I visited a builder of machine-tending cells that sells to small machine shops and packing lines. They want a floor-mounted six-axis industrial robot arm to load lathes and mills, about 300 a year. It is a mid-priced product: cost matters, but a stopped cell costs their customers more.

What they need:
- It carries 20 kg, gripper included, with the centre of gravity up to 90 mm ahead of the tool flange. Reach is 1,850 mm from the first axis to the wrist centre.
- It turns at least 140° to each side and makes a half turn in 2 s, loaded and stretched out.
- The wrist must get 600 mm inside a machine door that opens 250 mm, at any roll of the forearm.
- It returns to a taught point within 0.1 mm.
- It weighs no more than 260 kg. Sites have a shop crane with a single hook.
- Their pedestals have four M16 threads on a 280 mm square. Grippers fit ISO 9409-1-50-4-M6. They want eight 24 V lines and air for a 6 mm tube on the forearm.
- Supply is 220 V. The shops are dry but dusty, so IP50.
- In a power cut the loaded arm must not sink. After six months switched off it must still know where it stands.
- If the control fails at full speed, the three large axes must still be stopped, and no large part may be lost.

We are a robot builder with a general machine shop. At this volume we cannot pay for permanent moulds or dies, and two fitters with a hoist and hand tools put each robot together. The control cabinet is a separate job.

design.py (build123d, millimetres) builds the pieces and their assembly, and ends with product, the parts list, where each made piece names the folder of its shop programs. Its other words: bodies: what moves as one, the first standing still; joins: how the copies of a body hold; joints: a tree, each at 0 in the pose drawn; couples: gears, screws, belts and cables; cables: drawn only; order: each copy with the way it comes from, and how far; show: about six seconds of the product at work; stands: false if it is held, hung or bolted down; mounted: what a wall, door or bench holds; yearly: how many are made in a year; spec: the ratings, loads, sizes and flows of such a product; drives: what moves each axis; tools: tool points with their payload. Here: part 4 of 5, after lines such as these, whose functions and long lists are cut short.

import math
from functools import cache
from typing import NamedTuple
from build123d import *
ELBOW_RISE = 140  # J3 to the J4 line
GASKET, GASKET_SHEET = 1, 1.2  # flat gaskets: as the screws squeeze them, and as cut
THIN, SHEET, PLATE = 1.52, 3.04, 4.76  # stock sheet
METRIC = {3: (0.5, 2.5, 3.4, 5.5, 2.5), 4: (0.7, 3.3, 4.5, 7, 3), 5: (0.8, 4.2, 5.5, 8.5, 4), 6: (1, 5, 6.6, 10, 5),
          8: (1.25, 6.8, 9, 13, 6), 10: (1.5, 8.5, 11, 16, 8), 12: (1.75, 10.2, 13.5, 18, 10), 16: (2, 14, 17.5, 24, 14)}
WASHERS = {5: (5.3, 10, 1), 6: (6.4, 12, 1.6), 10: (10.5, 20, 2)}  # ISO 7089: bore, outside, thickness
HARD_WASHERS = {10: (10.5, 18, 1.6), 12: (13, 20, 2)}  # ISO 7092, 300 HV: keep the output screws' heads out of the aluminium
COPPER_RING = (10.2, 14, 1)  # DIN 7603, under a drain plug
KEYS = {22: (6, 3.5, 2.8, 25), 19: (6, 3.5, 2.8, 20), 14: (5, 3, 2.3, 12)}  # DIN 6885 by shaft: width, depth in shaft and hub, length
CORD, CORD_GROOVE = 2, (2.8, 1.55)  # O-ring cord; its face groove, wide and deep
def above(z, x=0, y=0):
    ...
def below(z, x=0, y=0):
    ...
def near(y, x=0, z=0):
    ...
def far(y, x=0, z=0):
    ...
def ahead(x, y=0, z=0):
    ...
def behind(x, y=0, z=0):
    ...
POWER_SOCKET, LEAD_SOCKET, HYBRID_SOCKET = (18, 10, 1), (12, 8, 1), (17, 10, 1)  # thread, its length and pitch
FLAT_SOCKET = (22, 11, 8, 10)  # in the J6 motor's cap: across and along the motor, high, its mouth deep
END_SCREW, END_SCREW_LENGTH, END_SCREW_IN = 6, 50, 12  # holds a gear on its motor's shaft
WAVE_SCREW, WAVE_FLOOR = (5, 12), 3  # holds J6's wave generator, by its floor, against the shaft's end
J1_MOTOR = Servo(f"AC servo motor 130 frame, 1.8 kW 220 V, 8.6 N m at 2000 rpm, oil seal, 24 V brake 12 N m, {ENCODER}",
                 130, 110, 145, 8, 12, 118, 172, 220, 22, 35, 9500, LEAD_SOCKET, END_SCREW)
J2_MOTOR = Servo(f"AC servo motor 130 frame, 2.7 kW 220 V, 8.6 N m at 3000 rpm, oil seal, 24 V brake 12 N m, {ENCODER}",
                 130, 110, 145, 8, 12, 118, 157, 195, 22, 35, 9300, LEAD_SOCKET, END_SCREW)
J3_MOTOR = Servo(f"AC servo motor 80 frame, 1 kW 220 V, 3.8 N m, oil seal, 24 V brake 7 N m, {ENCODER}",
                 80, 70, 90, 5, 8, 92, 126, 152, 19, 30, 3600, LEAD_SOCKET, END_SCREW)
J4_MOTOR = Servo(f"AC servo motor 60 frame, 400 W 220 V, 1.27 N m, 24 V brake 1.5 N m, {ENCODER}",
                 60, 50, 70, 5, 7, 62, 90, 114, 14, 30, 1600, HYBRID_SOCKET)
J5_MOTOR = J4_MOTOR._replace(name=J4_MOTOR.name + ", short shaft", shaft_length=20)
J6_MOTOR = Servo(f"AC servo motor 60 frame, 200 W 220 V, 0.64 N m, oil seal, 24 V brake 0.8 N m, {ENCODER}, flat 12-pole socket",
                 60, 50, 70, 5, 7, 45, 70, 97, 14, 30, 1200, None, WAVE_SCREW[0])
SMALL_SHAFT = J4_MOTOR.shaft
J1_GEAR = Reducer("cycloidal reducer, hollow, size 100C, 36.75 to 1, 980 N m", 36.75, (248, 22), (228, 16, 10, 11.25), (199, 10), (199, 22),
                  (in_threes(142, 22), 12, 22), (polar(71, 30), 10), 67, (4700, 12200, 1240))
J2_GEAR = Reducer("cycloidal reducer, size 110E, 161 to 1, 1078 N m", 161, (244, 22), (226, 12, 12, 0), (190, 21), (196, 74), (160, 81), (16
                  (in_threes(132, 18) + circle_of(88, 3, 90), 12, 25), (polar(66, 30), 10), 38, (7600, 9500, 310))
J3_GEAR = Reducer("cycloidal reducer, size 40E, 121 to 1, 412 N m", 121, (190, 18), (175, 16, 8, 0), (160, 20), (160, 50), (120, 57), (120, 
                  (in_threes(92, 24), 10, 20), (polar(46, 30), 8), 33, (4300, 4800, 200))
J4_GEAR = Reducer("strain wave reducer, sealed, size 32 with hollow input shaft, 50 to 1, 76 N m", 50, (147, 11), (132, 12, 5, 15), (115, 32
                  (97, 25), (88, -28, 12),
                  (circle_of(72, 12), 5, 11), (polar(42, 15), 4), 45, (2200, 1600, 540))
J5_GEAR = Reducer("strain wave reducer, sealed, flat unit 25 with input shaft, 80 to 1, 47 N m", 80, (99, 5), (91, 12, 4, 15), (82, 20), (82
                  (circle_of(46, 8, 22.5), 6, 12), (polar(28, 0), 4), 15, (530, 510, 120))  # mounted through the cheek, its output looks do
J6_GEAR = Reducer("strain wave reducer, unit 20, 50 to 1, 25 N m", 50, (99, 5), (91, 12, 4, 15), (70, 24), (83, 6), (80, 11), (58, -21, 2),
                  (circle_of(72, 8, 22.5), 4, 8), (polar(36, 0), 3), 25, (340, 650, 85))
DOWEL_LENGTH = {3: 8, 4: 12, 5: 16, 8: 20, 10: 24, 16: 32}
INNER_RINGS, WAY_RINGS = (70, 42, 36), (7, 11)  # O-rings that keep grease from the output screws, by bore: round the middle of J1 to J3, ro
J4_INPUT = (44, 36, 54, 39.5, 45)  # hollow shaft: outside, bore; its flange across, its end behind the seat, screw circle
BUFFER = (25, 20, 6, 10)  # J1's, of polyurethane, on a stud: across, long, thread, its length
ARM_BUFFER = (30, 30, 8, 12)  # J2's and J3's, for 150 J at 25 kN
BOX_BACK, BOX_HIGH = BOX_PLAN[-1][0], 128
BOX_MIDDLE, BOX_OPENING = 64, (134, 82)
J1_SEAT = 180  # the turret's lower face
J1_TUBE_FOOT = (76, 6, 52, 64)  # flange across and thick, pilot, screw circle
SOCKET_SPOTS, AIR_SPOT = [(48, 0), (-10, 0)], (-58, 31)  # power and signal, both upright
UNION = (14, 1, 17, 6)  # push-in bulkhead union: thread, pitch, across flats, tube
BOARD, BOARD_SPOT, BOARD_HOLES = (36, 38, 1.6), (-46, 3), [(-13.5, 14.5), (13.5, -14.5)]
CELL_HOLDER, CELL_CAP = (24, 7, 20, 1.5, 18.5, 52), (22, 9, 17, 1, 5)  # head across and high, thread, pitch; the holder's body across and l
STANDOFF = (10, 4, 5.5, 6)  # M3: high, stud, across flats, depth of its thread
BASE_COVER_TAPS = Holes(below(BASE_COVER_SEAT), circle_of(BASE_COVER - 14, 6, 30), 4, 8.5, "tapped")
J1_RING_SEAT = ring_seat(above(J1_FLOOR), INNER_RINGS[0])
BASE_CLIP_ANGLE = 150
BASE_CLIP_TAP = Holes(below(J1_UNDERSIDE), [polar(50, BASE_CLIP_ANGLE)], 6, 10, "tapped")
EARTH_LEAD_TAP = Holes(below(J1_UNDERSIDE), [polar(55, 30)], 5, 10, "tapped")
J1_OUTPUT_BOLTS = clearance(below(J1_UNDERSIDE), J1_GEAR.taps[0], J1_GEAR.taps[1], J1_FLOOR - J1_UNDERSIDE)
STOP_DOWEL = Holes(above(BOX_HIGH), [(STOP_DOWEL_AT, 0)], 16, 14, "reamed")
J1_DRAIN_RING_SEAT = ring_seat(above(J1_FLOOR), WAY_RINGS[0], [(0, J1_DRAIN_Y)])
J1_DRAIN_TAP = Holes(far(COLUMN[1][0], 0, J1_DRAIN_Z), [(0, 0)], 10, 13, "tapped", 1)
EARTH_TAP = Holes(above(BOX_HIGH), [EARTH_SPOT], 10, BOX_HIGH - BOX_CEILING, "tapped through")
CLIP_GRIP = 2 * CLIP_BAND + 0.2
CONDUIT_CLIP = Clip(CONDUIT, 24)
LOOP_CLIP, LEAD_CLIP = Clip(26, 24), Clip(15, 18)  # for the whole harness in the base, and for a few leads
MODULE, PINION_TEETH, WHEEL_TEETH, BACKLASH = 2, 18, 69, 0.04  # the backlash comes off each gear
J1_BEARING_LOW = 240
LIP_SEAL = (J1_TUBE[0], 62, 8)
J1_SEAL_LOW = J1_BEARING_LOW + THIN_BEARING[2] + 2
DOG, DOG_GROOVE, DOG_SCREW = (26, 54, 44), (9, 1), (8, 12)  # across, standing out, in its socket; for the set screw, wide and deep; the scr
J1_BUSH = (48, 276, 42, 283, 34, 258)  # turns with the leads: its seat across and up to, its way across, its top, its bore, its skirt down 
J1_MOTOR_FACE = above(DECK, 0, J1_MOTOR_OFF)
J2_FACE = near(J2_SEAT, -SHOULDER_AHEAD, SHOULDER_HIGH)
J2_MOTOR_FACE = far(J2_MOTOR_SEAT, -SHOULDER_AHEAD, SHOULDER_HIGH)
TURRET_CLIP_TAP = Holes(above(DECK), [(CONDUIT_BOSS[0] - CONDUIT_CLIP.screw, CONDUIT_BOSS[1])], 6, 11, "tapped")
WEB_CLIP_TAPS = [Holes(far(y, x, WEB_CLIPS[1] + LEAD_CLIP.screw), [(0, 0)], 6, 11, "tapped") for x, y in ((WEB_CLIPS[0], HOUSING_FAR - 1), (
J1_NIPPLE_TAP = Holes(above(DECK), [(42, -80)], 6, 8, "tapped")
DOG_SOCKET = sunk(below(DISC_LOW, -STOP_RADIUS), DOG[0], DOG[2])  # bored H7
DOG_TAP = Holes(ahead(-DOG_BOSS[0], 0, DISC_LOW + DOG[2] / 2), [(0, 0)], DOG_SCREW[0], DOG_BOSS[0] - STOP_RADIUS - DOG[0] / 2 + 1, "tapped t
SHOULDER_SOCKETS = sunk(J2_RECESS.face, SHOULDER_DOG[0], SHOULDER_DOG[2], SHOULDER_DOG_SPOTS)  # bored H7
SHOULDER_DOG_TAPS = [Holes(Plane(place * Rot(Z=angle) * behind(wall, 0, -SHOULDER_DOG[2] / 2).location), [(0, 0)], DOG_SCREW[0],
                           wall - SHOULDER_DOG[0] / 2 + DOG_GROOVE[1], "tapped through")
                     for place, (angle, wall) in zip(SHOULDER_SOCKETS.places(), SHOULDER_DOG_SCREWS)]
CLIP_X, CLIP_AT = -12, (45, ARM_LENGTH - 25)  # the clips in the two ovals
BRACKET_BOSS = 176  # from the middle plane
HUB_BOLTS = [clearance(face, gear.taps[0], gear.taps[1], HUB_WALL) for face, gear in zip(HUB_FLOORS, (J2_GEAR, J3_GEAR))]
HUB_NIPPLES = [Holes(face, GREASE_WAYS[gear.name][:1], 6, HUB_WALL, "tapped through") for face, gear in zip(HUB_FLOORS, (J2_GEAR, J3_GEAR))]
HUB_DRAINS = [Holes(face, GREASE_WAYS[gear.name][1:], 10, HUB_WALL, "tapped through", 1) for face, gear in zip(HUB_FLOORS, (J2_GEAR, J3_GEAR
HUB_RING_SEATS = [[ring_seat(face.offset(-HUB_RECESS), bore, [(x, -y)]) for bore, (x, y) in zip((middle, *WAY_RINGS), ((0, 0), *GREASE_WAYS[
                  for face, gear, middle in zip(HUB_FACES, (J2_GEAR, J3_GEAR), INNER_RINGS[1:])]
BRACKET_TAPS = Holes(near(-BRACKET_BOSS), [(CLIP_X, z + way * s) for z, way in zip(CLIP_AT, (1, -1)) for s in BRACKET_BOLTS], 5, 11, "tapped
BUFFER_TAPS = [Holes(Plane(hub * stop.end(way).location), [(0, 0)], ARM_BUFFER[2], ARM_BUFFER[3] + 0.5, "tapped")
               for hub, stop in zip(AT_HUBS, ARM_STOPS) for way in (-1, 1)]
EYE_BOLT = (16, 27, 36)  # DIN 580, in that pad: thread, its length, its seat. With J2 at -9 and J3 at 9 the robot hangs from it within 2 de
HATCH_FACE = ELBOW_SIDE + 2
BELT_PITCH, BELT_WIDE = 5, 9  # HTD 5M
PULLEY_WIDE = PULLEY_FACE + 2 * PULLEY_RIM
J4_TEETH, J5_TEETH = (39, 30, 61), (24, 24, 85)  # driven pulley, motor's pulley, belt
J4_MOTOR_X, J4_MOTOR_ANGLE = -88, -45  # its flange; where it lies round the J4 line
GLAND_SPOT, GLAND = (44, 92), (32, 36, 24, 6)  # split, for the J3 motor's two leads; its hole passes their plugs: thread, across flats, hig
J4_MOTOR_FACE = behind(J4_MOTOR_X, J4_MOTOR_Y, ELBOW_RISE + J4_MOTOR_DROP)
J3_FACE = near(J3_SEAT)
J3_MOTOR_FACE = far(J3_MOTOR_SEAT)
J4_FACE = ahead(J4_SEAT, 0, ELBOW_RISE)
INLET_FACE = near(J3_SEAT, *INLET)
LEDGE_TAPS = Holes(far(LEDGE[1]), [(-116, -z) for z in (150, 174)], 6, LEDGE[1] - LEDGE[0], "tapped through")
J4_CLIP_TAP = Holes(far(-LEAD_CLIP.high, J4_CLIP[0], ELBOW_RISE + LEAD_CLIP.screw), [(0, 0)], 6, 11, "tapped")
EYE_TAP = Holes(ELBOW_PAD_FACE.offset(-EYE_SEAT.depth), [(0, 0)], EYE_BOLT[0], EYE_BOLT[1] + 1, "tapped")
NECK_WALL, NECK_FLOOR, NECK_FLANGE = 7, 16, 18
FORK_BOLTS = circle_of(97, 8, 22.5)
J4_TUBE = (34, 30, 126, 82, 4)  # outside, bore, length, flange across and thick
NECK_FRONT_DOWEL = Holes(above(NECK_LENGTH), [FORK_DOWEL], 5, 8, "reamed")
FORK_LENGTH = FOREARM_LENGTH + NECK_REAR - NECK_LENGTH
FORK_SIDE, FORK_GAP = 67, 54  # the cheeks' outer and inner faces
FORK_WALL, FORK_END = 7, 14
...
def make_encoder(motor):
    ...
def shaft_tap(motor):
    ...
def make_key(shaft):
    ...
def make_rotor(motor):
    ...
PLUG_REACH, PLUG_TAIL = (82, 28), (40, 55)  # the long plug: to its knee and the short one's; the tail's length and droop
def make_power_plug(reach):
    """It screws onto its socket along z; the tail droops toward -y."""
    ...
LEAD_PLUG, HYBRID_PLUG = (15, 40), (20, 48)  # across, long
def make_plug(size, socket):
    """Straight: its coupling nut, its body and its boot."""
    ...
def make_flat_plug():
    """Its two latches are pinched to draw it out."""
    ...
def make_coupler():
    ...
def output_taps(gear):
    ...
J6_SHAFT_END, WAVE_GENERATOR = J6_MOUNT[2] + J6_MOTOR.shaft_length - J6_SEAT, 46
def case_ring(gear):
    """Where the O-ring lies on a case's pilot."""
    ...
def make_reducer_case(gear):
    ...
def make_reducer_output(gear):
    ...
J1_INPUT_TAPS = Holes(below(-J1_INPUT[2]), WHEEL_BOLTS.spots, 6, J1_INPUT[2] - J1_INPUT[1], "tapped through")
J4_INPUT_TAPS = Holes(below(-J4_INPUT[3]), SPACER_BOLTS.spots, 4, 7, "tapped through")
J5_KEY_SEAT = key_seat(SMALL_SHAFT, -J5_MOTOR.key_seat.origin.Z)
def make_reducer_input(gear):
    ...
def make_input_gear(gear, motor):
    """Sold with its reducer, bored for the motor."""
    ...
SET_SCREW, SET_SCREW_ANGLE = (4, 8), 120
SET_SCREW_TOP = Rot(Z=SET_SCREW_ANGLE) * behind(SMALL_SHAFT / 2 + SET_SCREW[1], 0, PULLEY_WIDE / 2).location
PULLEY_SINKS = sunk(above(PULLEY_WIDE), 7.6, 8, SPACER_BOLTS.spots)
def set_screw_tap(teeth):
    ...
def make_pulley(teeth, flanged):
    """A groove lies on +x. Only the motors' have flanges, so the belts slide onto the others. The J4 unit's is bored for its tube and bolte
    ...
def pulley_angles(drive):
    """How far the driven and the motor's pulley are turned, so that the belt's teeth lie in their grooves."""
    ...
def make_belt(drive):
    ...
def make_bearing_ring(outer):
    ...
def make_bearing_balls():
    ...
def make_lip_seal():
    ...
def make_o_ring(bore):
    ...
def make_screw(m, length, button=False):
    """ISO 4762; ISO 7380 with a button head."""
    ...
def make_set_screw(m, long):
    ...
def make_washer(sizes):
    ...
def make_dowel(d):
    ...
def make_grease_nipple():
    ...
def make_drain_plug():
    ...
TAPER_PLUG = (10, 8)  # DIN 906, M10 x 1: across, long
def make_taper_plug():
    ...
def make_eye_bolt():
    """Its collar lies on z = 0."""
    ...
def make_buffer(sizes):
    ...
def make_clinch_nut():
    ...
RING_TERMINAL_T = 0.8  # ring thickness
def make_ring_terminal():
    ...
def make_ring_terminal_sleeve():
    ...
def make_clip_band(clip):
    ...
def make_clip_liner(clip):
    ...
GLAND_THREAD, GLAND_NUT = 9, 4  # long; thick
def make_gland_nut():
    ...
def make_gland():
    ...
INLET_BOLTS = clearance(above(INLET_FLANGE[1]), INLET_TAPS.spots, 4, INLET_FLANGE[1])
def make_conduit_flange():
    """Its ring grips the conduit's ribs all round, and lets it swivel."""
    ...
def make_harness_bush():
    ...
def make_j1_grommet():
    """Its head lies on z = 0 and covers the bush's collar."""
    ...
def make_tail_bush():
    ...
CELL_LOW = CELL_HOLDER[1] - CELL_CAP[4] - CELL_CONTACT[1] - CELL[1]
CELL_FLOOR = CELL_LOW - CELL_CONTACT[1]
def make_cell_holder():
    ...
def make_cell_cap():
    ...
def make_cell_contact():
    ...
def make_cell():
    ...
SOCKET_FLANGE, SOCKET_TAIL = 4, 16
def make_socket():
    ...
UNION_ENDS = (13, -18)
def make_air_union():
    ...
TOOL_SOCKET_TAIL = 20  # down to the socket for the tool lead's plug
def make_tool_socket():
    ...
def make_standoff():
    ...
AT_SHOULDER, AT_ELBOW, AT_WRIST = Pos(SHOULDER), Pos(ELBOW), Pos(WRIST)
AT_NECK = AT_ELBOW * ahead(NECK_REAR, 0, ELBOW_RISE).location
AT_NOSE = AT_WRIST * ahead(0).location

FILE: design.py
AT_J1, AT_J2, AT_J3 = below(J1_SEAT).location, J2_FACE.location, AT_ELBOW * J3_FACE.location
AT_J4, AT_J5, AT_J6 = AT_ELBOW * J4_FACE.location, AT_WRIST * J5_FACE.location, AT_NOSE * Pos(Z=J6_SEAT)
AT_MOTOR_1, AT_MOTOR_2, AT_MOTOR_3 = J1_MOTOR_FACE.location, J2_MOTOR_FACE.location * Rot(Z=90), AT_ELBOW * J3_MOTOR_FACE.location
AT_MOTOR_4, AT_MOTOR_5 = AT_ELBOW * J4_MOTOR_FACE.location * Rot(Z=90), AT_WRIST * far(-FORK_SIDE, J5_MOTOR_X).location
AT_MOTOR_6 = AT_WRIST * behind(-J6_MOUNT[2]).location
AT_WHEEL, AT_ROTOR_1 = Rot(Z=90 + 180 / WHEEL_TEETH), AT_MOTOR_1 * Rot(Z=-90)  # a gap meets a tooth
J4_TURNS = [J4_MOTOR_ANGLE + angle for angle in pulley_angles(J4_TEETH)]
J5_TURNS = pulley_angles(J5_TEETH)
AT_ROTOR_4, AT_ROTOR_5 = AT_ELBOW * J4_MOTOR_FACE.location * Rot(Z=J4_TURNS[1]), AT_MOTOR_5 * Rot(Z=J5_TURNS[1])
AT_INPUT_4, AT_INPUT_5 = AT_J4 * Rot(Z=-J4_TURNS[0]), AT_J5 * Rot(Z=-J5_TURNS[0])
ON_SHAFT_4, ON_SHAFT_5 = (Pos(Z=-motor.pulley_off - PULLEY_WIDE) for motor in (J4_MOTOR, J5_MOTOR))
ON_PULLEY = Pos(Z=PULLEY_WIDE / 2)
J4_DRIVE, J5_DRIVE = AT_ELBOW * behind(J4_MOTOR_X, 0, ELBOW_RISE).location, AT_WRIST * far(-FORK_SIDE).location
AT_PULLEY_4 = J4_DRIVE * Rot(Z=J4_TURNS[0]) * ON_SHAFT_4
AT_PULLEYS_5 = [AT_ROTOR_5 * ON_SHAFT_5, J5_DRIVE * Rot(Z=J5_TURNS[0]) * ON_SHAFT_5]

AT_PANEL, AT_BASE_COVER = PANEL_FACE.location, BASE_COVER_TAPS.face.location
AT_BOARD = ahead(PANEL_FACE.origin.X - STANDOFF[0], BOARD_SPOT[0], BOX_MIDDLE + BOARD_SPOT[1]).location
AT_HATCH = AT_ELBOW * far(HATCH_FACE + GASKET).location
AT_GLAND = AT_HATCH * GLAND_HOLE.places()[0]
AT_COVERS = [AT_WRIST, AT_WRIST * Rot(X=180)]
AT_OUTLET, AT_CROTCH = (AT_WRIST * face.offset(GASKET).location for face in (OUTLET_FACE, CROTCH_TAPS.face))
UNDER_PLATE = Pos(Z=-(GASKET + GASKET_SHEET) / 2)  # a gasket as cut, in its gap
AT_TRUNNION, AT_INLET = AT_WRIST * far(FORK_SIDE).location, AT_ELBOW * INLET_FACE.location
AT_DOG, AT_DOG_SCREW = DOG_SOCKET.places()[0], DOG_TAP.places(DOG_SCREW[1] - DOG_TAP.depth)[0]
AT_STOP_BLOCK, AT_J1_DRAIN = Pos(Z=BOX_HIGH), J1_DRAIN_TAP.places(-2)[0]
AT_SHOULDER_DOG_SCREWS = [holes.places(DOG_SCREW[1] - holes.depth)[0] for holes in SHOULDER_DOG_TAPS]
AT_BUFFERS = [AT_STOP_BLOCK * holes.places()[0] for holes in HORN_TAPS] + [AT_SHOULDER * holes.places()[0] for holes in BUFFER_TAPS]
AT_BRACKETS = [AT_SHOULDER * near(-BRACKET_BOSS, CLIP_X, z).location * Rot(Z=turn) for z, turn in zip(CLIP_AT, (90, -90))]
CLIP_SCREWS = [*TURRET_CLIP_TAP.places(), *(at * CLIP_SEAT.location * Rot(Z=turn) for at, turn in zip(AT_BRACKETS, (-90, 90))),
               BASE_CLIP_TAP.places()[0] * Rot(Z=BASE_CLIP_ANGLE)]
AT_CLINCH_NUTS = [place * below(-SHEET).location for place in CLIP_SCREWS[1:3]]
CLIPS = [CONDUIT_CLIP] * 3 + [LOOP_CLIP]
AT_CLIPS = [place * Rot(Z=180) * Pos(X=-kind.screw) for place, kind in zip(CLIP_SCREWS, CLIPS)]
LEAD_CLIP_SCREWS = [*(holes.places()[0] * Rot(Z=90) for holes in WEB_CLIP_TAPS), AT_WRIST * FORK_CLIP_TAP.places(-FORK_CLIP_TAP.depth)[0] * Rot(X=180) * Rot(Z=-90),
                    AT_ELBOW * J4_CLIP_TAP.places()[0] * Rot(Z=90)]
AT_LEAD_CLIPS = [place * Rot(Z=180) * Pos(X=-LEAD_CLIP.screw) for place in LEAD_CLIP_SCREWS]
AT_J4_TUBE = AT_NECK * Pos(Z=NECK_FLOOR)
AT_J4_BUSHES = [AT_J4_TUBE * face.location for face in (below(-J4_TUBE[2]), above(J4_TUBE[4]))]
AT_GUIDE, AT_SPOOL = AT_WRIST * J5_GUIDE_SEAT.face.location * Rot(Z=180), AT_WRIST * far(0).location
AT_J6_PLUG = AT_MOTOR_6 * J6_MOTOR.lead_socket.offset(FLAT_SOCKET[2] - FLAT_SOCKET[3]).location
AT_COUPLER = AT_WRIST * behind(COUPLER_SPOT[0], FORK_SIDE + COUPLER_TAB[0], COUPLER_SPOT[1]).location
AT_BEARINGS = [Pos(Z=J1_BEARING_LOW), AT_WRIST * far(J5_BEARING_Y).location]
AT_POWER_PLUGS = [at * motor.power_socket.location * Rot(Z=turn)
                  for at, motor, turn in ((AT_MOTOR_1, J1_MOTOR, 0), (AT_MOTOR_2, J2_MOTOR, 0), (AT_MOTOR_3, J3_MOTOR, 225))]
MOTORS = [(J1_MOTOR, AT_MOTOR_1), (J2_MOTOR, AT_MOTOR_2), (J3_MOTOR, AT_MOTOR_3), (J4_MOTOR, AT_MOTOR_4), (J5_MOTOR, AT_MOTOR_5), (J6_MOTOR, AT_MOTOR_6)]
AT_LEAD_PLUGS = [at * motor.lead_socket.location for motor, at in MOTORS[:5]] + [AT_COUPLER]
AT_SOCKETS = [AT_PANEL * Pos(*spot, PLATE) * Rot(Z=turn) for spot, turn in zip(SOCKET_SPOTS, (-90, 90))]
AT_CELL = AT_PANEL * PANEL_CELL_TAP.places()[0]
AT_UNIONS = [AT_PANEL * PANEL_AIR_TAP.places()[0], AT_OUTLET * OUTLET_AIR_TAP.places()[0]]
AT_TOOL_SOCKET = AT_OUTLET * OUTLET_SOCKET_TAP.places()[0]
AT_TOOL_PLUG = AT_TOOL_SOCKET * below(-TOOL_SOCKET_TAIL).location
SMALL_KEYS = [at * plane.location for at, plane in ((AT_ROTOR_4, J4_MOTOR.key_seat), (AT_ROTOR_5, J5_MOTOR.key_seat), (AT_INPUT_5, J5_KEY_SEAT),
                                                    (AT_MOTOR_6, J6_MOTOR.key_seat))]
AT_DRAINS = [AT_SHOULDER * holes.places()[0] for holes in HUB_DRAINS]
AT_TERMINAL = EARTH_LEAD_TAP.places(WASHERS[5][2])[0]
IN_GROOVE = CORD / 2 - CORD_GROOVE[1]  # an O-ring's middle, below its face and so negative
PLATE_BOLTS, LEDGE_BOLTS = [AT_WRIST * p for p in MOTOR_PLATE_TAPS.places(PLATE)], [AT_ELBOW * p for p in LEDGE_TAPS.places(FOOT_SLOTS.depth)]


def on(at, holes, lift=0):
    return [at * place for place in holes.places(lift)]


def case_bolts(at, gear):
    return [at * Pos(x, y, gear.flange[1]) for x, y in gear.spots]


def motor_bolts(k):
    motor, at = MOTORS[k - 1]
    return [at * Pos(x, y, motor.flange) for x, y in motor.bolts]


def dowel_place(at, gear):
    return at * Pos(*gear.dowel[0], gear.output[1] - DOWEL_LENGTH[gear.dowel[1]] / 2)


def lifted(places, by):
    return [place * Pos(Z=by) for place in places]


class Screws(NamedTuple):
    m: int
    length: int
    places: list
    body: str
    finish: str = "blackened steel"
    button: bool = False


YELLOW, BLACK, ZINC = "#f2d21b paint", "black paint", "zinc steel"
SCREWS = {
    "J1 output screw": Screws(12, 35, J1_OUTPUT_BOLTS.places(), "base"),
    "J1 tube screw": Screws(5, 12, J1_TUBE_BOLTS.places(), "base"),
    "Base clip screw": Screws(6, 12, lifted(CLIP_SCREWS[3:], CLIP_GRIP + WASHERS[6][2]), "base", ZINC),
    "Earth lead screw": Screws(5, 10, lifted([AT_TERMINAL], RING_TERMINAL_T), "base", ZINC),
    "Base cover screw": Screws(4, 8, on(AT_BASE_COVER, BASE_COVER_HOLES), "base", ZINC, True),
    "Stop screw": Screws(16, 60, on(AT_STOP_BLOCK, BLOCK_BOLTS[0]), "base"),
    "Step screw": Screws(16, 45, on(AT_STOP_BLOCK, BLOCK_BOLTS[1]), "base"),
    "Earth screw": Screws(10, 16, EARTH_TAP.places(WASHERS[10][2]), "base", ZINC, True),
    "Panel screw": Screws(5, 12, on(AT_PANEL, PANEL_BOLTS), "base", button=True),
    "Socket screw": Screws(4, 8, on(AT_PANEL, SOCKET_TAPS, SOCKET_FLANGE), "base", ZINC),
    "Board screw": Screws(3, 6, [AT_BOARD * Pos(x, y, BOARD[2]) for x, y in BOARD_HOLES], "base", ZINC, True),
    "J1 case screw": Screws(10, 40, case_bolts(AT_J1, J1_GEAR), "turret", YELLOW),
    "Centre gear screw": Screws(6, 25, on(AT_WHEEL, WHEEL_BOLTS), "J1 input"),
    "J1 motor screw": Screws(8, 25, motor_bolts(1), "turret"),
    "J1 end screw": Screws(END_SCREW, END_SCREW_LENGTH, [AT_MOTOR_1 * below(end_screw_seat(J1_MOTOR)).location], "J1 rotor"),
    "Turret clip screw": Screws(6, 12, lifted(CLIP_SCREWS[:1], CLIP_GRIP + WASHERS[6][2]), "turret", ZINC),
    "Web clip screw": Screws(6, 12, lifted(LEAD_CLIP_SCREWS[:2], CLIP_GRIP + WASHERS[6][2]), "turret", ZINC),
    "J2 case screw": Screws(12, 45, case_bolts(AT_J2, J2_GEAR), "turret", YELLOW),
    "J2 motor screw": Screws(8, 25, motor_bolts(2), "turret"),
    "J2 end screw": Screws(END_SCREW, END_SCREW_LENGTH, [AT_MOTOR_2 * below(end_screw_seat(J2_MOTOR)).location], "J2 rotor"),
    "J2 output screw": Screws(12, 45, on(AT_SHOULDER, HUB_BOLTS[0], HARD_WASHERS[12][2]), "upper arm", YELLOW),
    "J3 output screw": Screws(10, 40, on(AT_SHOULDER, HUB_BOLTS[1], HARD_WASHERS[10][2]), "upper arm", YELLOW),
    "Bracket screw": Screws(5, 12, on(AT_SHOULDER, BRACKET_TAPS, SHEET), "upper arm"),
    "Arm clip screw": Screws(6, 12, lifted(CLIP_SCREWS[1:3], CLIP_GRIP + WASHERS[6][2]), "upper arm", ZINC),
    "J3 case screw": Screws(8, 35, case_bolts(AT_J3, J3_GEAR), "elbow", YELLOW),
    "J3 motor screw": Screws(5, 16, motor_bolts(3), "elbow"),
    "J3 end screw": Screws(END_SCREW, END_SCREW_LENGTH, [AT_MOTOR_3 * below(end_screw_seat(J3_MOTOR)).location], "J3 rotor"),
    "Conduit flange screw": Screws(4, 12, on(AT_INLET, INLET_BOLTS), "elbow", ZINC),
    "J4 case screw": Screws(5, 25, case_bolts(AT_J4, J4_GEAR), "elbow"),
    "J4 pulley screw": Screws(4, 45, on(AT_PULLEY_4, PULLEY_SINKS, -PULLEY_SINKS.depth), "J4 input"),
    "J4 motor screw": Screws(5, 20, motor_bolts(4), "elbow"),
    "Ledge screw": Screws(6, 35, lifted(LEDGE_BOLTS, WASHERS[6][2]), "elbow"),
    "Elbow clip screw": Screws(6, 12, lifted(LEAD_CLIP_SCREWS[3:], CLIP_GRIP + WASHERS[6][2]), "elbow", ZINC),
    "Elbow cover screw": Screws(4, 10, on(AT_HATCH, HATCH_HOLES), "elbow", YELLOW, True),
    "J4 output screw": Screws(5, 25, on(AT_J4_TUBE, J4_TUBE_BOLTS), "forearm"),
    "Fork screw": Screws(6, 25, [AT_WRIST * ahead(FORK_LENGTH - FORK_END).location * Pos(x, y) for x, y in FORK_BOLTS], "forearm"),
    "Crotch screw": Screws(4, 10, on(AT_CROTCH, CROTCH_HOLES), "forearm", YELLOW, True),
    "Outlet screw": Screws(4, 12, on(AT_OUTLET, OUTLET_HOLES), "forearm", ZINC, True),
    "J5 case screw": Screws(4, 16, case_bolts(AT_J5, J5_GEAR), "forearm"),
    "J5 motor screw": Screws(5, 12, motor_bolts(5), "forearm"),
    "Motor plate screw": Screws(5, 16, lifted(PLATE_BOLTS, WASHERS[5][2]), "forearm"),
    "Trunnion screw": Screws(4, 16, on(AT_TRUNNION, TRUNNION_BOLTS), "forearm", button=True),
    "Spool cap screw": Screws(4, 16, on(AT_SPOOL, CAP_BOLTS), "forearm", ZINC, True),
    "Fork clip screw": Screws(6, 12, lifted(LEAD_CLIP_SCREWS[2:3], CLIP_GRIP + WASHERS[6][2]), "forearm", ZINC),
    "Tail socket screw": Screws(4, 12, on(AT_WRIST, COUPLER_TAP, COUPLER_TAB[2]), "forearm", ZINC),
    "Cover rim screw": Screws(4, 25, [p for at in AT_COVERS for p in on(at, COVER_BOLTS[0])], "forearm", YELLOW),
    "Cover boss screw": Screws(5, 25, [p for at in AT_COVERS for p in on(at, COVER_BOLTS[1])], "forearm", YELLOW),
    "J5 output screw": Screws(6, 16, on(AT_WRIST, J5_OUTPUT_BOLTS), "wrist"),
    "J6 motor screw": Screws(5, 16, motor_bolts(6), "wrist"),
    "J6 end screw": Screws(*WAVE_SCREW, [AT_J6 * Pos(Z=J6_SHAFT_END + WAVE_FLOOR)], "J6 rotor"),
    "J6 case screw": Screws(4, 20, case_bolts(AT_J6, J6_GEAR), "wrist", YELLOW),
    "Flange screw": Screws(4, 10, on(AT_NOSE, FLANGE_BOLTS), "flange"),
}
# O-rings: bore, place, body
O_RINGS = {
    "J1 tube O-ring": (J1_TUBE_FOOT[2] - 3, Pos(Z=J1_TUBE_GROOVE[0] + J1_TUBE_GROOVE[1] / 2), "base"),
    **{f"J{k} case O-ring": (gear.pilot[0] - 3, at * Pos(Z=case_ring(gear)), body)
       for k, gear, at, body in ((1, J1_GEAR, AT_J1, "turret"), (2, J2_GEAR, AT_J2, "turret"), (3, J3_GEAR, AT_J3, "elbow"), (6, J6_GEAR, AT_J6, "wrist"))},
    **{f"J{k} output O-ring": (gear.output[0] - 10, at * Pos(Z=gear.output[1] + IN_GROOVE), body)
       for k, gear, at, body in ((1, J1_GEAR, AT_J1, "base"), (2, J2_GEAR, AT_J2, "upper arm"), (3, J3_GEAR, AT_J3, "upper arm"))},
    **{f"J{k} motor O-ring": (MOTORS[k - 1][0].pilot + 2, MOTORS[k - 1][1] * Pos(Z=-IN_GROOVE), body)
       for k, body in ((1, "turret"), (2, "turret"), (3, "elbow"), (6, "wrist"))},
    "J1 inner O-ring": (INNER_RINGS[0], J1_RING_SEAT.places(IN_GROOVE)[0], "base"),
    "J1 drain O-ring": (WAY_RINGS[0], J1_DRAIN_RING_SEAT.places(IN_GROOVE)[0], "base"),
    **{f"J{k} {name} O-ring": (round(recess.d - 2 * CORD), on(AT_SHOULDER, recess, IN_GROOVE)[0], "upper arm")
       for k, recesses in zip((2, 3), HUB_RING_SEATS) for name, recess in zip(("inner", "inlet", "drain"), recesses)},
}


def screws(name):
    kind = SCREWS[name]
    return [place * make_screw(kind.m, kind.length, kind.button) for place in kind.places]


def o_ring(name):
    bore, place, _ = O_RINGS[name]
    return place * make_o_ring(bore)


if __name__ == "__main__":
    side_cover, cover_gasket, conduit_bracket = make_side_cover(), make_cover_gasket(), make_conduit_bracket()
    buffer, arm_buffer, shoulder_dog, j4_bush = make_buffer(BUFFER), make_buffer(ARM_BUFFER), make_shoulder_dog(), make_j4_bush()
    socket, air_union, standoff, nipple, drain_plug = make_socket(), make_air_union(), make_standoff(), make_grease_nipple(), make_drain_plug()
    set_screw, dog_screw, clinch_nut = make_set_screw(*SET_SCREW), make_set_screw(*DOG_SCREW), make_clinch_nut()
    assembly = Compound(children=[
        make_base(),  # Base-1
        make_j1_tube(),  # J1 cable tube-1
        AT_BASE_COVER * make_base_cover(),  # Base cover-1
        AT_STOP_BLOCK * make_stop_block(),  # Stop block-1
        *[place * buffer for place in AT_BUFFERS[:2]],  # Buffer
        AT_J1_DRAIN * make_taper_plug(),  # J1 drain plug-1
        STOP_DOWEL.places(-STOP_DOWEL.depth)[0] * make_dowel(STOP_DOWEL.d),  # Stop dowel-1
        EARTH_TAP.places()[0] * make_washer(WASHERS[10]),  # Earth washer-1
        EARTH_LEAD_TAP.places()[0] * make_washer(WASHERS[5]),  # Terminal washer-1
        AT_TERMINAL * make_ring_terminal(),  # Earth terminal-1
        AT_TERMINAL * make_ring_terminal_sleeve(),  # Terminal sleeve-1
        AT_PANEL * UNDER_PLATE * make_panel_gasket(),  # Panel gasket-1
        AT_PANEL * make_connector_plate(),  # Connector plate-1
        AT_SOCKETS[0] * socket,  # Power socket-1
        AT_SOCKETS[1] * socket,  # Signal socket-1
        *[place * air_union for place in AT_UNIONS],  # Air union
        *[AT_BOARD * Pos(x, y, -STANDOFF[0]) * standoff for x, y in BOARD_HOLES],  # Standoff
        AT_BOARD * make_battery_board(),  # Battery board-1
        AT_CELL * make_cell_holder(),  # Cell holder-1
        AT_CELL * Pos(Z=CELL_FLOOR) * make_cell_contact(),  # Holder contact-1
        AT_CELL * Pos(Z=CELL_LOW) * make_cell(),  # Cell-1
        AT_CELL * Pos(Z=CELL_HOLDER[1]) * make_cell_cap(),  # Cell cap-1
        AT_CELL * below(CELL_HOLDER[1] - CELL_CAP[4]).location * make_cell_contact(),  # Cap contact-1
        AT_J1 * make_reducer_case(J1_GEAR),  # J1 reducer case-1
        AT_J1 * make_reducer_output(J1_GEAR),  # J1 reducer output-1
        AT_WHEEL * AT_J1 * make_reducer_input(J1_GEAR),  # J1 reducer input-1
        dowel_place(AT_J1, J1_GEAR) * make_dowel(J1_GEAR.dowel[1]),  # J1 dowel-1
        AT_WHEEL * make_centre_gear(),  # Centre gear-1
        *[place * make_bearing_ring(True) for place in AT_BEARINGS],  # Bearing outer ring
        *[place * make_bearing_balls() for place in AT_BEARINGS],  # Bearing balls
        *[place * make_bearing_ring(False) for place in AT_BEARINGS],  # Bearing inner ring
        below(J1_SEAL_LOW + LIP_SEAL[2]).location * make_lip_seal(),  # Lip seal-1
        make_turret(),  # Turret-1
        AT_DOG * make_dog(),  # Dog-1
        *[place * shoulder_dog for place in SHOULDER_SOCKETS.places()],  # Shoulder dog
        *[place * dog_screw for place in (AT_DOG_SCREW, *AT_SHOULDER_DOG_SCREWS)],  # Dog screw
        make_j1_bush(),  # J1 lead bush-1
        Pos(Z=J1_BUSH[3]) * make_j1_grommet(),  # J1 grommet-1
        AT_MOTOR_1 * make_stator(J1_MOTOR),  # J1 stator-1
        AT_MOTOR_1 * make_brake(J1_MOTOR),  # J1 brake-1
        AT_MOTOR_1 * make_encoder(J1_MOTOR),  # J1 encoder-1
        AT_ROTOR_1 * make_rotor(J1_MOTOR),  # J1 rotor-1
        AT_ROTOR_1 * J1_MOTOR.key_seat.location * make_key(J1_MOTOR.shaft),  # J1 key-1
        AT_ROTOR_1 * make_pinion(),  # Pinion-1
        AT_POWER_PLUGS[0] * make_power_plug(PLUG_REACH[0]),  # Long power plug-1
        *[place * make_power_plug(PLUG_REACH[1]) for place in AT_POWER_PLUGS[1:]],  # Power plug
        *[place * make_plug(LEAD_PLUG, LEAD_SOCKET) for place in (*AT_LEAD_PLUGS[:3], AT_TOOL_PLUG)],  # Lead plug
        *[place * make_plug(HYBRID_PLUG, HYBRID_SOCKET) for place in AT_LEAD_PLUGS[3:]],  # Hybrid plug
        *[place * nipple for place in J1_NIPPLE_TAP.places() + [on(AT_SHOULDER, holes)[0] for holes in HUB_NIPPLES]],  # Grease nipple
        *[place * make_washer(COPPER_RING) for place in AT_DRAINS],  # Copper ring
        *[place * drain_plug for place in lifted(AT_DRAINS, COPPER_RING[2])],  # Drain plug
        *[place * make_clip_band(CONDUIT_CLIP) for place in AT_CLIPS[:3]],  # Clip band
        *[place * make_clip_liner(CONDUIT_CLIP) for place in AT_CLIPS[:3]],  # Clip liner
        AT_CLIPS[3] * make_clip_band(LOOP_CLIP),  # Loop clip band-1
        AT_CLIPS[3] * make_clip_liner(LOOP_CLIP),  # Loop clip liner-1
        *[place * make_clip_band(LEAD_CLIP) for place in AT_LEAD_CLIPS],  # Small clip band
        *[place * make_clip_liner(LEAD_CLIP) for place in AT_LEAD_CLIPS],  # Small clip liner
        *[place * make_washer(WASHERS[6]) for place in lifted(CLIP_SCREWS + LEAD_CLIP_SCREWS, CLIP_GRIP)],  # Clip washer
        AT_J2 * make_reducer_case(J2_GEAR),  # J2 reducer case-1
        AT_J2 * make_reducer_output(J2_GEAR),  # J2 reducer output-1
        dowel_place(AT_J2, J2_GEAR) * make_dowel(J2_GEAR.dowel[1]),  # J2 dowel-1
        AT_MOTOR_2 * make_stator(J2_MOTOR),  # J2 stator-1
        AT_MOTOR_2 * make_brake(J2_MOTOR),  # J2 brake-1
        AT_MOTOR_2 * make_encoder(J2_MOTOR),  # J2 encoder-1
        AT_MOTOR_2 * make_rotor(J2_MOTOR),  # J2 rotor-1
        AT_MOTOR_2 * J2_MOTOR.key_seat.location * make_key(J2_MOTOR.shaft),  # J2 key-1
        AT_MOTOR_2 * make_input_gear(J2_GEAR, J2_MOTOR),  # J2 reducer input-1
        AT_SHOULDER * make_upper_arm(),  # Upper arm-1
        *[place * arm_buffer for place in AT_BUFFERS[2:]],  # Arm buffer
        *[place * conduit_bracket for place in AT_BRACKETS],  # Conduit bracket
        *[place * clinch_nut for place in AT_CLINCH_NUTS],  # Clinch nut
        *[place * make_washer(HARD_WASHERS[12]) for place in on(AT_SHOULDER, HUB_BOLTS[0])],  # J2 washer
        *[place * make_washer(HARD_WASHERS[10]) for place in on(AT_SHOULDER, HUB_BOLTS[1])],  # J3 washer
        AT_J3 * make_reducer_case(J3_GEAR),  # J3 reducer case-1
        AT_J3 * make_reducer_output(J3_GEAR),  # J3 reducer output-1
        dowel_place(AT_J3, J3_GEAR) * make_dowel(J3_GEAR.dowel[1]),  # J3 dowel-1
        AT_MOTOR_3 * make_stator(J3_MOTOR),  # J3 stator-1
        AT_MOTOR_3 * make_brake(J3_MOTOR),  # J3 brake-1
        AT_MOTOR_3 * make_encoder(J3_MOTOR),  # J3 encoder-1
        AT_MOTOR_3 * make_rotor(J3_MOTOR),  # J3 rotor-1
        AT_MOTOR_3 * J3_MOTOR.key_seat.location * make_key(J3_MOTOR.shaft),  # J3 key-1
        AT_MOTOR_3 * make_input_gear(J3_GEAR, J3_MOTOR),  # J3 reducer input-1
        AT_ELBOW * make_elbow(),  # Elbow housing-1
        AT_INLET * make_conduit_flange(),  # Conduit flange-1

        AT_INLET * make_harness_bush(),  # Harness grommet-1
        AT_HATCH * UNDER_PLATE * make_elbow_gasket(),  # Elbow gasket-1
        AT_HATCH * make_elbow_cover(),  # Elbow cover-1
        AT_GLAND * make_gland(),  # Gland-1
        AT_GLAND * below(-SHEET).location * make_gland_nut(),  # Gland nut-1
        on(AT_ELBOW, EYE_TAP)[0] * make_eye_bolt(),  # Eye bolt-1
        AT_J4 * make_reducer_case(J4_GEAR),  # J4 reducer case-1
        AT_J4 * make_reducer_output(J4_GEAR),  # J4 reducer output-1
        AT_INPUT_4 * make_reducer_input(J4_GEAR),  # J4 reducer input-1
        dowel_place(AT_J4, J4_GEAR) * make_dowel(J4_GEAR.dowel[1]),  # J4 dowel-1
        AT_PULLEY_4 * Pos(Z=-SPACER_LONG) * make_pulley_spacer(),  # Pulley spacer-1
        AT_PULLEY_4 * make_pulley(J4_TEETH[0], False),  # J4 input pulley-1
        AT_ROTOR_4 * ON_SHAFT_4 * make_pulley(J4_TEETH[1], True),  # J4 motor pulley-1
        J4_DRIVE * Rot(Z=J4_MOTOR_ANGLE) * ON_SHAFT_4 * ON_PULLEY * make_belt(J4_TEETH),  # J4 belt-1
        AT_ELBOW * J4_MOTOR_FACE.location * make_motor_bracket(),  # Motor bracket-1
        AT_MOTOR_4 * make_stator(J4_MOTOR),  # J4 stator-1
        AT_MOTOR_4 * make_brake(J4_MOTOR),  # J4 brake-1
        AT_MOTOR_4 * make_encoder(J4_MOTOR),  # J4 encoder-1
        AT_ROTOR_4 * make_rotor(J4_MOTOR),  # J4 rotor-1
        *[place * make_key(SMALL_SHAFT) for place in SMALL_KEYS],  # Small key
        *[place * SET_SCREW_TOP * set_screw for place in (AT_ROTOR_4 * ON_SHAFT_4, *AT_PULLEYS_5)],  # Set screw
        *[place * make_washer(WASHERS[6]) for place in LEDGE_BOLTS],  # Ledge washer
        *[place * make_washer(WASHERS[5]) for place in PLATE_BOLTS],  # Slot washer
        AT_NECK * make_neck(),  # Neck-1
        AT_J4_TUBE * make_j4_tube(),  # J4 cable tube-1
        *[place * j4_bush for place in AT_J4_BUSHES],  # J4 lead bush
        AT_NECK * NECK_FRONT_DOWEL.places(-NECK_FRONT_DOWEL.depth)[0] * make_dowel(NECK_FRONT_DOWEL.d),  # Fork dowel-1
        AT_WRIST * make_fork(),  # Fork-1
        AT_WRIST * ZERO_PLUG_TAP.places()[0] * make_set_screw(*ZERO_PLUG),  # Zero plug-1
        AT_CROTCH * UNDER_PLATE * make_crotch_gasket(),  # Crotch gasket-1
        AT_CROTCH * make_crotch_plate(),  # Crotch plate-1
        AT_OUTLET * UNDER_PLATE * make_outlet_gasket(),  # Outlet gasket-1
        AT_OUTLET * make_outlet_plate(),  # Outlet plate-1
        AT_TOOL_SOCKET * make_tool_socket(),  # Tool socket-1
        *[place * near(-FORK_SIDE - GASKET).location * UNDER_PLATE * cover_gasket for place in AT_COVERS],  # Cover gasket
        *[place * side_cover for place in AT_COVERS],  # Side cover
        AT_J5 * make_reducer_case(J5_GEAR),  # J5 reducer case-1
        AT_J5 * make_reducer_output(J5_GEAR),  # J5 reducer output-1
        AT_INPUT_5 * make_reducer_input(J5_GEAR),  # J5 reducer input-1
        dowel_place(AT_J5, J5_GEAR) * make_dowel(J5_GEAR.dowel[1]),  # J5 dowel-1
        AT_PULLEYS_5[0] * make_pulley(J5_TEETH[1], True),  # J5 motor pulley-1
        AT_PULLEYS_5[1] * make_pulley(J5_TEETH[0], False),  # J5 input pulley-1
        J5_DRIVE * ON_SHAFT_5 * ON_PULLEY * make_belt(J5_TEETH),  # J5 belt-1
        AT_MOTOR_5 * Pos(Z=-PLATE) * make_motor_plate(),  # Motor plate-1
        AT_MOTOR_5 * make_stator(J5_MOTOR),  # J5 stator-1
        AT_MOTOR_5 * make_brake(J5_MOTOR),  # J5 brake-1
        AT_MOTOR_5 * make_encoder(J5_MOTOR),  # J5 encoder-1
        AT_ROTOR_5 * make_rotor(J5_MOTOR),  # J5 rotor-1
        AT_TRUNNION * make_trunnion(),  # Trunnion-1
        AT_WRIST * make_wrist_body(),  # Wrist body-1
        AT_GUIDE * make_j5_guide(),  # J5 lead guide-1
        AT_SPOOL * make_spool(),  # Lead spool-1
        AT_SPOOL * make_spool_cap(),  # Spool cap-1
        AT_SPOOL * Pos(Z=TAIL_GROMMET[1]) * make_tail_bush(),  # Tail grommet-1
        AT_J6_PLUG * make_flat_plug(),  # J6 plug-1
        AT_COUPLER * make_coupler(),  # Tail socket-1
        AT_NOSE * make_motor_cup(),  # Motor cup-1
        AT_MOTOR_6 * make_stator(J6_MOTOR),  # J6 stator-1
        AT_MOTOR_6 * make_brake(J6_MOTOR),  # J6 brake-1
        AT_MOTOR_6 * make_encoder(J6_MOTOR),  # J6 encoder-1
        AT_MOTOR_6 * make_rotor(J6_MOTOR),  # J6 rotor-1
        AT_J6 * make_reducer_case(J6_GEAR),  # J6 reducer case-1
        AT_J6 * make_reducer_output(J6_GEAR),  # J6 reducer output-1
        AT_J6 * Rot(Z=180) * make_reducer_input(J6_GEAR),  # J6 reducer input-1
        dowel_place(AT_J6, J6_GEAR) * make_dowel(J6_GEAR.dowel[1]),  # J6 dowel-1
        AT_NOSE * make_tool_flange(),  # Tool flange-1
        o_ring("J1 tube O-ring"),  # J1 tube O-ring-1
        o_ring("J1 case O-ring"),  # J1 case O-ring-1
        o_ring("J1 output O-ring"),  # J1 output O-ring-1
        o_ring("J1 motor O-ring"),  # J1 motor O-ring-1
        o_ring("J1 inner O-ring"),  # J1 inner O-ring-1
        o_ring("J1 drain O-ring"),  # J1 drain O-ring-1
        o_ring("J2 case O-ring"),  # J2 case O-ring-1
        o_ring("J2 output O-ring"),  # J2 output O-ring-1
        o_ring("J2 motor O-ring"),  # J2 motor O-ring-1
        o_ring("J2 inner O-ring"),  # J2 inner O-ring-1
        o_ring("J3 case O-ring"),  # J3 case O-ring-1
        o_ring("J3 output O-ring"),  # J3 output O-ring-1
        o_ring("J3 motor O-ring"),  # J3 motor O-ring-1
        o_ring("J3 inner O-ring"),  # J3 inner O-ring-1
        o_ring("J2 inlet O-ring"),  # J2 inlet O-ring-1
        o_ring("J2 drain O-ring"),  # J2 drain O-ring-1
        o_ring("J3 inlet O-ring"),  # J3 inlet O-ring-1
        o_ring("J3 drain O-ring"),  # J3 drain O-ring-1
        o_ring("J6 case O-ring"),  # J6 case O-ring-1
        o_ring("J6 motor O-ring"),  # J6 motor O-ring-1
        *screws("J1 output screw"),  # J1 output screw
        *screws("J1 tube screw"),  # J1 tube screw
        *screws("Base clip screw"),  # Base clip screw
        *screws("Earth lead screw"),  # Earth lead screw
        *screws("Base cover screw"),  # Base cover screw
        *screws("Stop screw"),  # Stop screw
        *screws("Step screw"),  # Step screw
        *screws("Earth screw"),  # Earth screw
        *screws("Panel screw"),  # Panel screw
        *screws("Socket screw"),  # Socket screw
        *screws("Board screw"),  # Board screw
        *screws("J1 case screw"),  # J1 case screw
        *screws("Centre gear screw"),  # Centre gear screw
        *screws("J1 motor screw"),  # J1 motor screw
        *screws("J1 end screw"),  # J1 end screw
        *screws("Turret clip screw"),  # Turret clip screw
        *screws("Web clip screw"),  # Web clip screw
        *screws("J2 case screw"),  # J2 case screw
        *screws("J2 motor screw"),  # J2 motor screw
        *screws("J2 end screw"),  # J2 end screw
        *screws("J2 output screw"),  # J2 output screw
        *screws("J3 output screw"),  # J3 output screw
        *screws("Bracket screw"),  # Bracket screw
        *screws("Arm clip screw"),  # Arm clip screw
        *screws("J3 case screw"),  # J3 case screw
        *screws("J3 motor screw"),  # J3 motor screw
        *screws("J3 end screw"),  # J3 end screw
        *screws("Conduit flange screw"),  # Conduit flange screw
        *screws("J4 case screw"),  # J4 case screw
        *screws("J4 pulley screw"),  # J4 pulley screw
        *screws("J4 motor screw"),  # J4 motor screw
        *screws("Ledge screw"),  # Ledge screw
        *screws("Elbow clip screw"),  # Elbow clip screw
        *screws("Elbow cover screw"),  # Elbow cover screw
        *screws("J4 output screw"),  # J4 output screw
        *screws("Fork screw"),  # Fork screw
        *screws("Crotch screw"),  # Crotch screw
        *screws("Outlet screw"),  # Outlet screw
        *screws("J5 case screw"),  # J5 case screw
        *screws("J5 motor screw"),  # J5 motor screw
        *screws("Motor plate screw"),  # Motor plate screw
        *screws("Trunnion screw"),  # Trunnion screw
        *screws("Spool cap screw"),  # Spool cap screw
        *screws("Fork clip screw"),  # Fork clip screw
        *screws("Tail socket screw"),  # Tail socket screw
        *screws("Cover rim screw"),  # Cover rim screw
        *screws("Cover boss screw"),  # Cover boss screw
        *screws("J5 output screw"),  # J5 output screw
        *screws("J6 motor screw"),  # J6 motor screw
        *screws("J6 end screw"),  # J6 end screw
        *screws("J6 case screw"),  # J6 case screw
        *screws("Flange screw"),  # Flange screw
    ])


# ================================================================ the product
def made(folder, material, finish):
    return {"folder": folder, "material": material, "finish": finish}


def bought(name, material, finish, grams, threads=(), **more):
    return {"bought": name, "material": material, "finish": finish, "grams": round(grams, 1), **({"threads": list(threads)} if threads else {}), **more}


def motor_pieces(k):
    motor = MOTORS[k - 1][0]
    power = [thread(True, POWER_SOCKET[0], POWER_SOCKET[2], motor.power_socket, POWER_SOCKET[1])] * motor.big
    lead = [thread(True, motor.socket[0], motor.socket[2], motor.lead_socket, motor.socket[1])] if motor.socket else []
    return {f"J{k} stator": bought(motor.name, "steel and copper", BLACK, 0.55 * motor.grams),
            f"J{k} rotor": bought(motor.name, "steel", "bright steel", 0.25 * motor.grams, shaft_tap(motor).threads() if motor.end_screw else ()),
            f"J{k} brake": bought(motor.name, "steel", BLACK, 0.16 * motor.grams, power),
            f"J{k} encoder": bought(motor.name, "aluminium", BLACK, 0.04 * motor.grams, lead)}


def reducer_pieces(k, gear, case_finish, output_finish, input_taps=None):
    return {f"J{k} reducer case": bought(gear.name, "hardened steel", case_finish, gear.grams[0]),
            f"J{k} reducer output": bought(gear.name, "hardened steel", output_finish, gear.grams[1], output_taps(gear).threads()),
            f"J{k} reducer input": bought(gear.name, "hardened steel", "ground steel", gear.grams[2], input_taps.threads() if input_taps else ())}


def key_piece(shaft):
    wide, _, _, long = KEYS[shaft]
    return bought(f"parallel key DIN6885 A {wide} x {wide} x {long}, steel C45", "steel C45", "bright steel", 0.0073 * wide * wide * long)


def plug_piece(name, size, grams):
    return bought(name, "zinc alloy", BLACK, grams, [thread(False, size[0], size[2], Plane.XY, size[1])])


def pulley_piece(teeth, flanged, grams):
    keyed = teeth != J4_TEETH[0]
    name = f"timing pulley HTD 5M, {teeth} teeth, 9 mm belt, bore {SMALL_SHAFT if keyed else J4_INPUT[1]}" + ", keyway" * keyed + (", flanged" if flanged else ", plain")
    return bought(name, "aluminium 6061", "aluminium", grams, set_screw_tap(teeth).threads() * keyed)


def belt_piece(drive):
    return bought(f"timing belt round-tooth 5 mm, 9 wide, endless, {drive[2] * BELT_PITCH} long, {drive[2]} teeth", "rubber", "black rubber", 0.17 * drive[2])


def dowel_piece(d):
    return {"bought": f"ISO2338 {d}x{DOWEL_LENGTH[d]}"}


def hard_washer_piece(m, grams):
    return bought("hardened washer ISO 7092 {} x {} x {}, 300 HV".format(*HARD_WASHERS[m]), "hardened steel", YELLOW, grams)


IRON, LIGHT, DARK = "ductile iron", "aluminium A356", "blackened steel"
BEARING, CLIP = "thin section bearing 60 x 78 x 10, radial, 11.4 kN, sealed, clearance C3", "conduit clip, rubber-lined, for 28 mm, long legs, M6"
BIG_CLIP, SMALL_CLIP = (f"cable clip, rubber-lined, for {kind.bundle} mm, M6" for kind in (LOOP_CLIP, LEAD_CLIP))
HYBRID = "M17, keyed, 4 poles 630 V 14 A and 8 screened poles 63 V 3.6 A"
TERMINAL = "crimp ring terminal M5, blue, 1.5-2.5 mm2"
HOLDER, HOLDER_CAP = "panel-mount holder for one AA cell, M20 x 1.5, sprung contacts, solder tags", "screw cap of the panel-mount AA holder"
PIECES = {
    "Base": made("base", IRON, YELLOW),
    "Turret": made("turret", IRON, YELLOW),
    "Upper arm": made("upper_arm", LIGHT, YELLOW),
    "Elbow housing": made("elbow_housing", LIGHT, YELLOW),
    "Neck": made("neck", LIGHT, YELLOW),
    "Fork": made("fork", LIGHT, YELLOW),
    "Side cover": made("side_cover", LIGHT, YELLOW),
    "Wrist body": made("wrist_body", LIGHT, YELLOW),
    "Pinion": made("pinion", "case-hardening steel 16MnCr5", "ground steel"),
    "Centre gear": made("centre_gear", "case-hardening steel 16MnCr5", "ground steel"),
    "J1 cable tube": made("j1_tube", "steel C45", DARK),
    "J4 cable tube": made("j4_tube", "aluminium 6061-T6", "aluminium"),
    "Pulley spacer": made("pulley_spacer", "aluminium 6061-T6", "aluminium"),
    "Trunnion": made("trunnion", "steel C45", DARK),
    "Motor cup": made("motor_cup", "aluminium 6061-T6", YELLOW),
    "Tool flange": made("tool_flange", "steel C45", DARK),
    "J1 lead bush": made("j1_bush", "acetal (POM)", "black plastic"),
    "J4 lead bush": made("j4_bush", "acetal (POM)", "black plastic"),
    "J5 lead guide": made("j5_guide", "aluminium 6061-T6", "aluminium"),
    "Lead spool": made("lead_spool", "PA12", "black plastic"),
    "Spool cap": made("spool_cap", "PA12", "black plastic"),
    "Dog": made("dog", "alloy steel 42CrMo4", DARK),
    "Shoulder dog": made("shoulder_dog", "alloy steel 42CrMo4", YELLOW),
    "Stop block": made("stop_block", "alloy steel 42CrMo4", YELLOW),
    "Connector plate": made("connector_plate", "mild steel S235", "dark grey paint"),
    "Base cover": made("base_cover", "mild steel S235", ZINC),
    "Elbow cover": made("elbow_cover", "aluminium 5052-H32", YELLOW),
    "Crotch plate": made("crotch_plate", "aluminium 5052-H32", YELLOW),
    "Outlet plate": made("outlet_plate", "aluminium 5052-H32", "aluminium"),
    "Motor plate": made("motor_plate", "mild steel S235", ZINC),
    "Motor bracket": made("motor_bracket", "aluminium 6061-T6", "aluminium"),
    "Conduit bracket": made("conduit_bracket", "mild steel S235", BLACK),
    "Panel gasket": made("panel_gasket", "rubber NBR", "black rubber"),
    "Elbow gasket": made("elbow_gasket", "rubber NBR", "black rubber"),
    "Crotch gasket": made("crotch_gasket", "rubber NBR", "black rubber"),
    "Outlet gasket": made("outlet_gasket", "rubber NBR", "black rubber"),
    "Cover gasket": made("cover_gasket", "rubber NBR", "#d8b818 rubber"),
    "Battery board": made("battery_board", "FR4", "green plastic"),
    **{name: piece for k in range(1, 7) for name, piece in motor_pieces(k).items()},
    **reducer_pieces(1, J1_GEAR, YELLOW, DARK, J1_INPUT_TAPS), **reducer_pieces(2, J2_GEAR, YELLOW, YELLOW), **reducer_pieces(3, J3_GEAR, YELLOW, YELLOW),
    **reducer_pieces(4, J4_GEAR, DARK, "ground steel", J4_INPUT_TAPS), **reducer_pieces(5, J5_GEAR, DARK, "ground steel"), **reducer_pieces(6, J6_GEAR, DARK, DARK),
    "J1 key": key_piece(J1_MOTOR.shaft), "J2 key": key_piece(J2_MOTOR.shaft), "J3 key": key_piece(J3_MOTOR.shaft), "Small key": key_piece(SMALL_SHAFT),
    "J4 input pulley": pulley_piece(J4_TEETH[0], False, 48), "J4 motor pulley": pulley_piece(J4_TEETH[1], True, 48),
    "J5 input pulley": pulley_piece(J5_TEETH[0], False, 26), "J5 motor pulley": pulley_piece(J5_TEETH[1], True, 29),
    "J4 belt": belt_piece(J4_TEETH), "J5 belt": belt_piece(J5_TEETH),
    "Bearing outer ring": bought(BEARING, "bearing steel", "ground steel", 48.6),
    "Bearing inner ring": bought(BEARING, "bearing steel", "ground steel", 42.7),
    "Bearing balls": bought(BEARING, "steel balls in a brass cage", "brass", 11.9),
    "Lip seal": bought("rotary shaft seal 45 x 62 x 8, type A, nbr", "rubber", "black rubber", 25.1),
    "Long power plug": plug_piece("keyed angled motor plug, long, 6 poles, 630 V 30 A", POWER_SOCKET, 160),
    "Power plug": plug_piece("keyed angled motor plug, 6 poles, 630 V 30 A", POWER_SOCKET, 110),
    "Lead plug": plug_piece("keyed signal plug M12, screened, 8 poles, 30 V 2 A", LEAD_SOCKET, 20),
    "Hybrid plug": plug_piece(f"hybrid servo plug {HYBRID}", HYBRID_SOCKET, 50),
    "J6 plug": bought("keyed latching plug, 12 poles at 3 mm, 600 V 5 A", "PA6", "black plastic", 3),
    "Tail socket": bought(f"flying hybrid servo socket with screw tab, {HYBRID}", "zinc alloy", BLACK, 50,
                          [thread(True, HYBRID_SOCKET[0], HYBRID_SOCKET[2], Plane.XY, HYBRID_SOCKET[1])]),
    "Power socket": bought("heavy-duty socket size 10 B, one lever, modular, 9 poles 40 A, 12 poles 10 A and earth, 400 V", "aluminium", "dark grey paint", 210),
    "Signal socket": bought("heavy-duty socket size 10 B, one lever, modular, 12 poles 400 V 10 A, 50 poles 50 V 4 A and earth", "aluminium", "dark grey paint", 200),
    "Cell holder": bought(HOLDER, "PA6", "black plastic", 10,
                          [thread(True, *CELL_HOLDER[2:4], below(0), 8), thread(False, *CELL_CAP[2:4], below(CELL_HOLDER[1]), CELL_CAP[4] + 1)]),
    "Cell cap": bought(HOLDER_CAP, "PA6", "black plastic", 4, [thread(True, *CELL_CAP[2:4], below(0), CELL_CAP[4])]),
    "Holder contact": bought(HOLDER, "phosphor bronze", "nickel", 0.3),
    "Cap contact": bought(HOLDER_CAP, "phosphor bronze", "nickel", 0.3),
    "Cell": bought("primary lithium cell LS14500, size AA, 3.6 V 2.6 Ah", "steel", "white plastic", 17),
    "Tool socket": bought("screw-in bulkhead socket M12 to M12, 8 poles, 30 V 2 A", "brass, nickel plated", "nickel", 28,
                          [thread(True, 16, 1.5, below(0), TOOL_SOCKET_TAIL), thread(True, LEAD_SOCKET[0], LEAD_SOCKET[2], below(-TOOL_SOCKET_TAIL), LEAD_SOCKET[1])]),
    "Air union": bought("push-in bulkhead union M14 x 1, 6 mm tube, 10 bar", "brass", "nickel", 28, [thread(True, *UNION[:2], below(0), -UNION_ENDS[1] - 3)]),
    "Standoff": bought("brass board spacer M3, 10 high, with stud", "brass", "brass", 2.2,
                       [thread(True, 3, 0.5, below(0), STANDOFF[1]), thread(False, 3, 0.5, below(STANDOFF[0]), STANDOFF[3])]),
    "Buffer": bought("stop buffer 25 x 20, polyurethane rubber 90 Shore A, stud M6 x 10", "polyurethane rubber", "black rubber", 20,
                     [thread(True, BUFFER[2], 1, below(0), BUFFER[3])]),
    "Arm buffer": bought("stop buffer 30 x 30, polyurethane rubber 90 Shore A, 150 J, stud M8 x 12", "polyurethane rubber", "#d8b818 rubber", 42,
                         [thread(True, ARM_BUFFER[2], METRIC[ARM_BUFFER[2]][0], below(0), ARM_BUFFER[3])]),
    "J1 drain plug": bought("taper screw plug DIN906 M10x1, steel, hexagon socket 5", "mild steel S235", YELLOW, 4, [thread(True, TAPER_PLUG[0], 1, below(0), TAPER_PLUG[1])]),
    "Grease nipple": bought("cone-head grease nipple M6", "zinc steel", ZINC, 3.1, [thread(True, 6, 1, below(0), 5.5)]),
    "Drain plug": bought("screw plug DIN908 M10x1, steel, hexagon socket 5", "mild steel S235", YELLOW, 7.3, [thread(True, 10, 1, below(0), 8)]),
    "Copper ring": bought("flat sealing ring DIN 7603 10 x 14 x 1, copper, for M10", "copper, annealed", "copper", 0.64),
    "Earth terminal": bought(TERMINAL, "copper, tinned", "tin", 0.8), "Terminal sleeve": bought(TERMINAL, "pvc", "blue plastic", 0.1),
    "Clip band": bought(CLIP, "zinc steel", ZINC, 15.9),
    "Clip liner": bought(CLIP, "rubber", "black rubber", 3.8),
    "Loop clip band": bought(BIG_CLIP, "zinc steel", ZINC, 15.3),
    "Loop clip liner": bought(BIG_CLIP, "rubber", "black rubber", 3.5),
    "Small clip band": bought(SMALL_CLIP, "zinc steel", ZINC, 10.2),
    "Small clip liner": bought(SMALL_CLIP, "rubber", "black rubber", 2.1),
    "Conduit flange": bought("split swivel flange fitting for 28 mm corrugated conduit, six holes on 58", "PA6", "black plastic", 24),
    "Tail grommet": bought("split cable grommet 44, three holes 3", "rubber", "black rubber", 17),
    "J1 grommet": bought("split multi-cable grommet 38 with head, eleven holes", "rubber", "black rubber", 11),
    "Harness grommet": bought("split multi-cable grommet 29, seven holes", "rubber", "black rubber", 6.5),
    "Gland": bought("split cable gland M32 x 1.5 for leads with plugs, holes 6.5 and 5", "PA6", "black plastic", 28, [thread(True, GLAND[0], 1.5, below(0), GLAND_THREAD)]),
    "Gland nut": bought("thin panel nut M32x1.5, hexagon 36, 4 thick, brass", "brass", "nickel", 11, [thread(False, GLAND[0], 1.5, Plane.XY, GLAND_NUT)]),
    "Eye bolt": bought("forged lifting eye bolt DIN 580 M16, 700 kg on a straight pull", "steel C15E", ZINC, 280,
                       [thread(True, EYE_BOLT[0], METRIC[EYE_BOLT[0]][0], below(0), EYE_BOLT[1])]),
    "Clinch nut": {"bought": "CLINCH M6"},
    "Set screw": {"bought": "ISO4026 M{}x{}".format(*SET_SCREW)}, "Dog screw": {"bought": "ISO4026 M{}x{}".format(*DOG_SCREW)},
    "Zero plug": {"bought": "ISO4026 M{}x{}".format(*ZERO_PLUG)},
    "J2 washer": hard_washer_piece(12, 2.8), "J3 washer": hard_washer_piece(10, 2.1), "Terminal washer": {"bought": "ISO7089 M5"},
    "Earth washer": {"bought": "ISO7089 M10"}, "Clip washer": {"bought": "ISO7089 M6"}, "Slot washer": {"bought": "ISO7089 M5"}, "Ledge washer": {"bought": "ISO7089 M6"},
    "Stop dowel": dowel_piece(STOP_DOWEL.d),
    "Fork dowel": dowel_piece(NECK_FRONT_DOWEL.d),
    **{f"J{k} dowel": dowel_piece(gear.dowel[1]) for k, gear in ((1, J1_GEAR), (2, J2_GEAR), (3, J3_GEAR), (4, J4_GEAR), (5, J5_GEAR), (6, J6_GEAR))},
    **{name: {"bought": f"ORING {ring[0]}x{CORD}"} for name, ring in O_RINGS.items()},
    **{name: {"bought": f"{'ISO7380' if kind.button else 'ISO4762'} M{kind.m}x{kind.length}", "finish": kind.finish} for name, kind in SCREWS.items()},
}
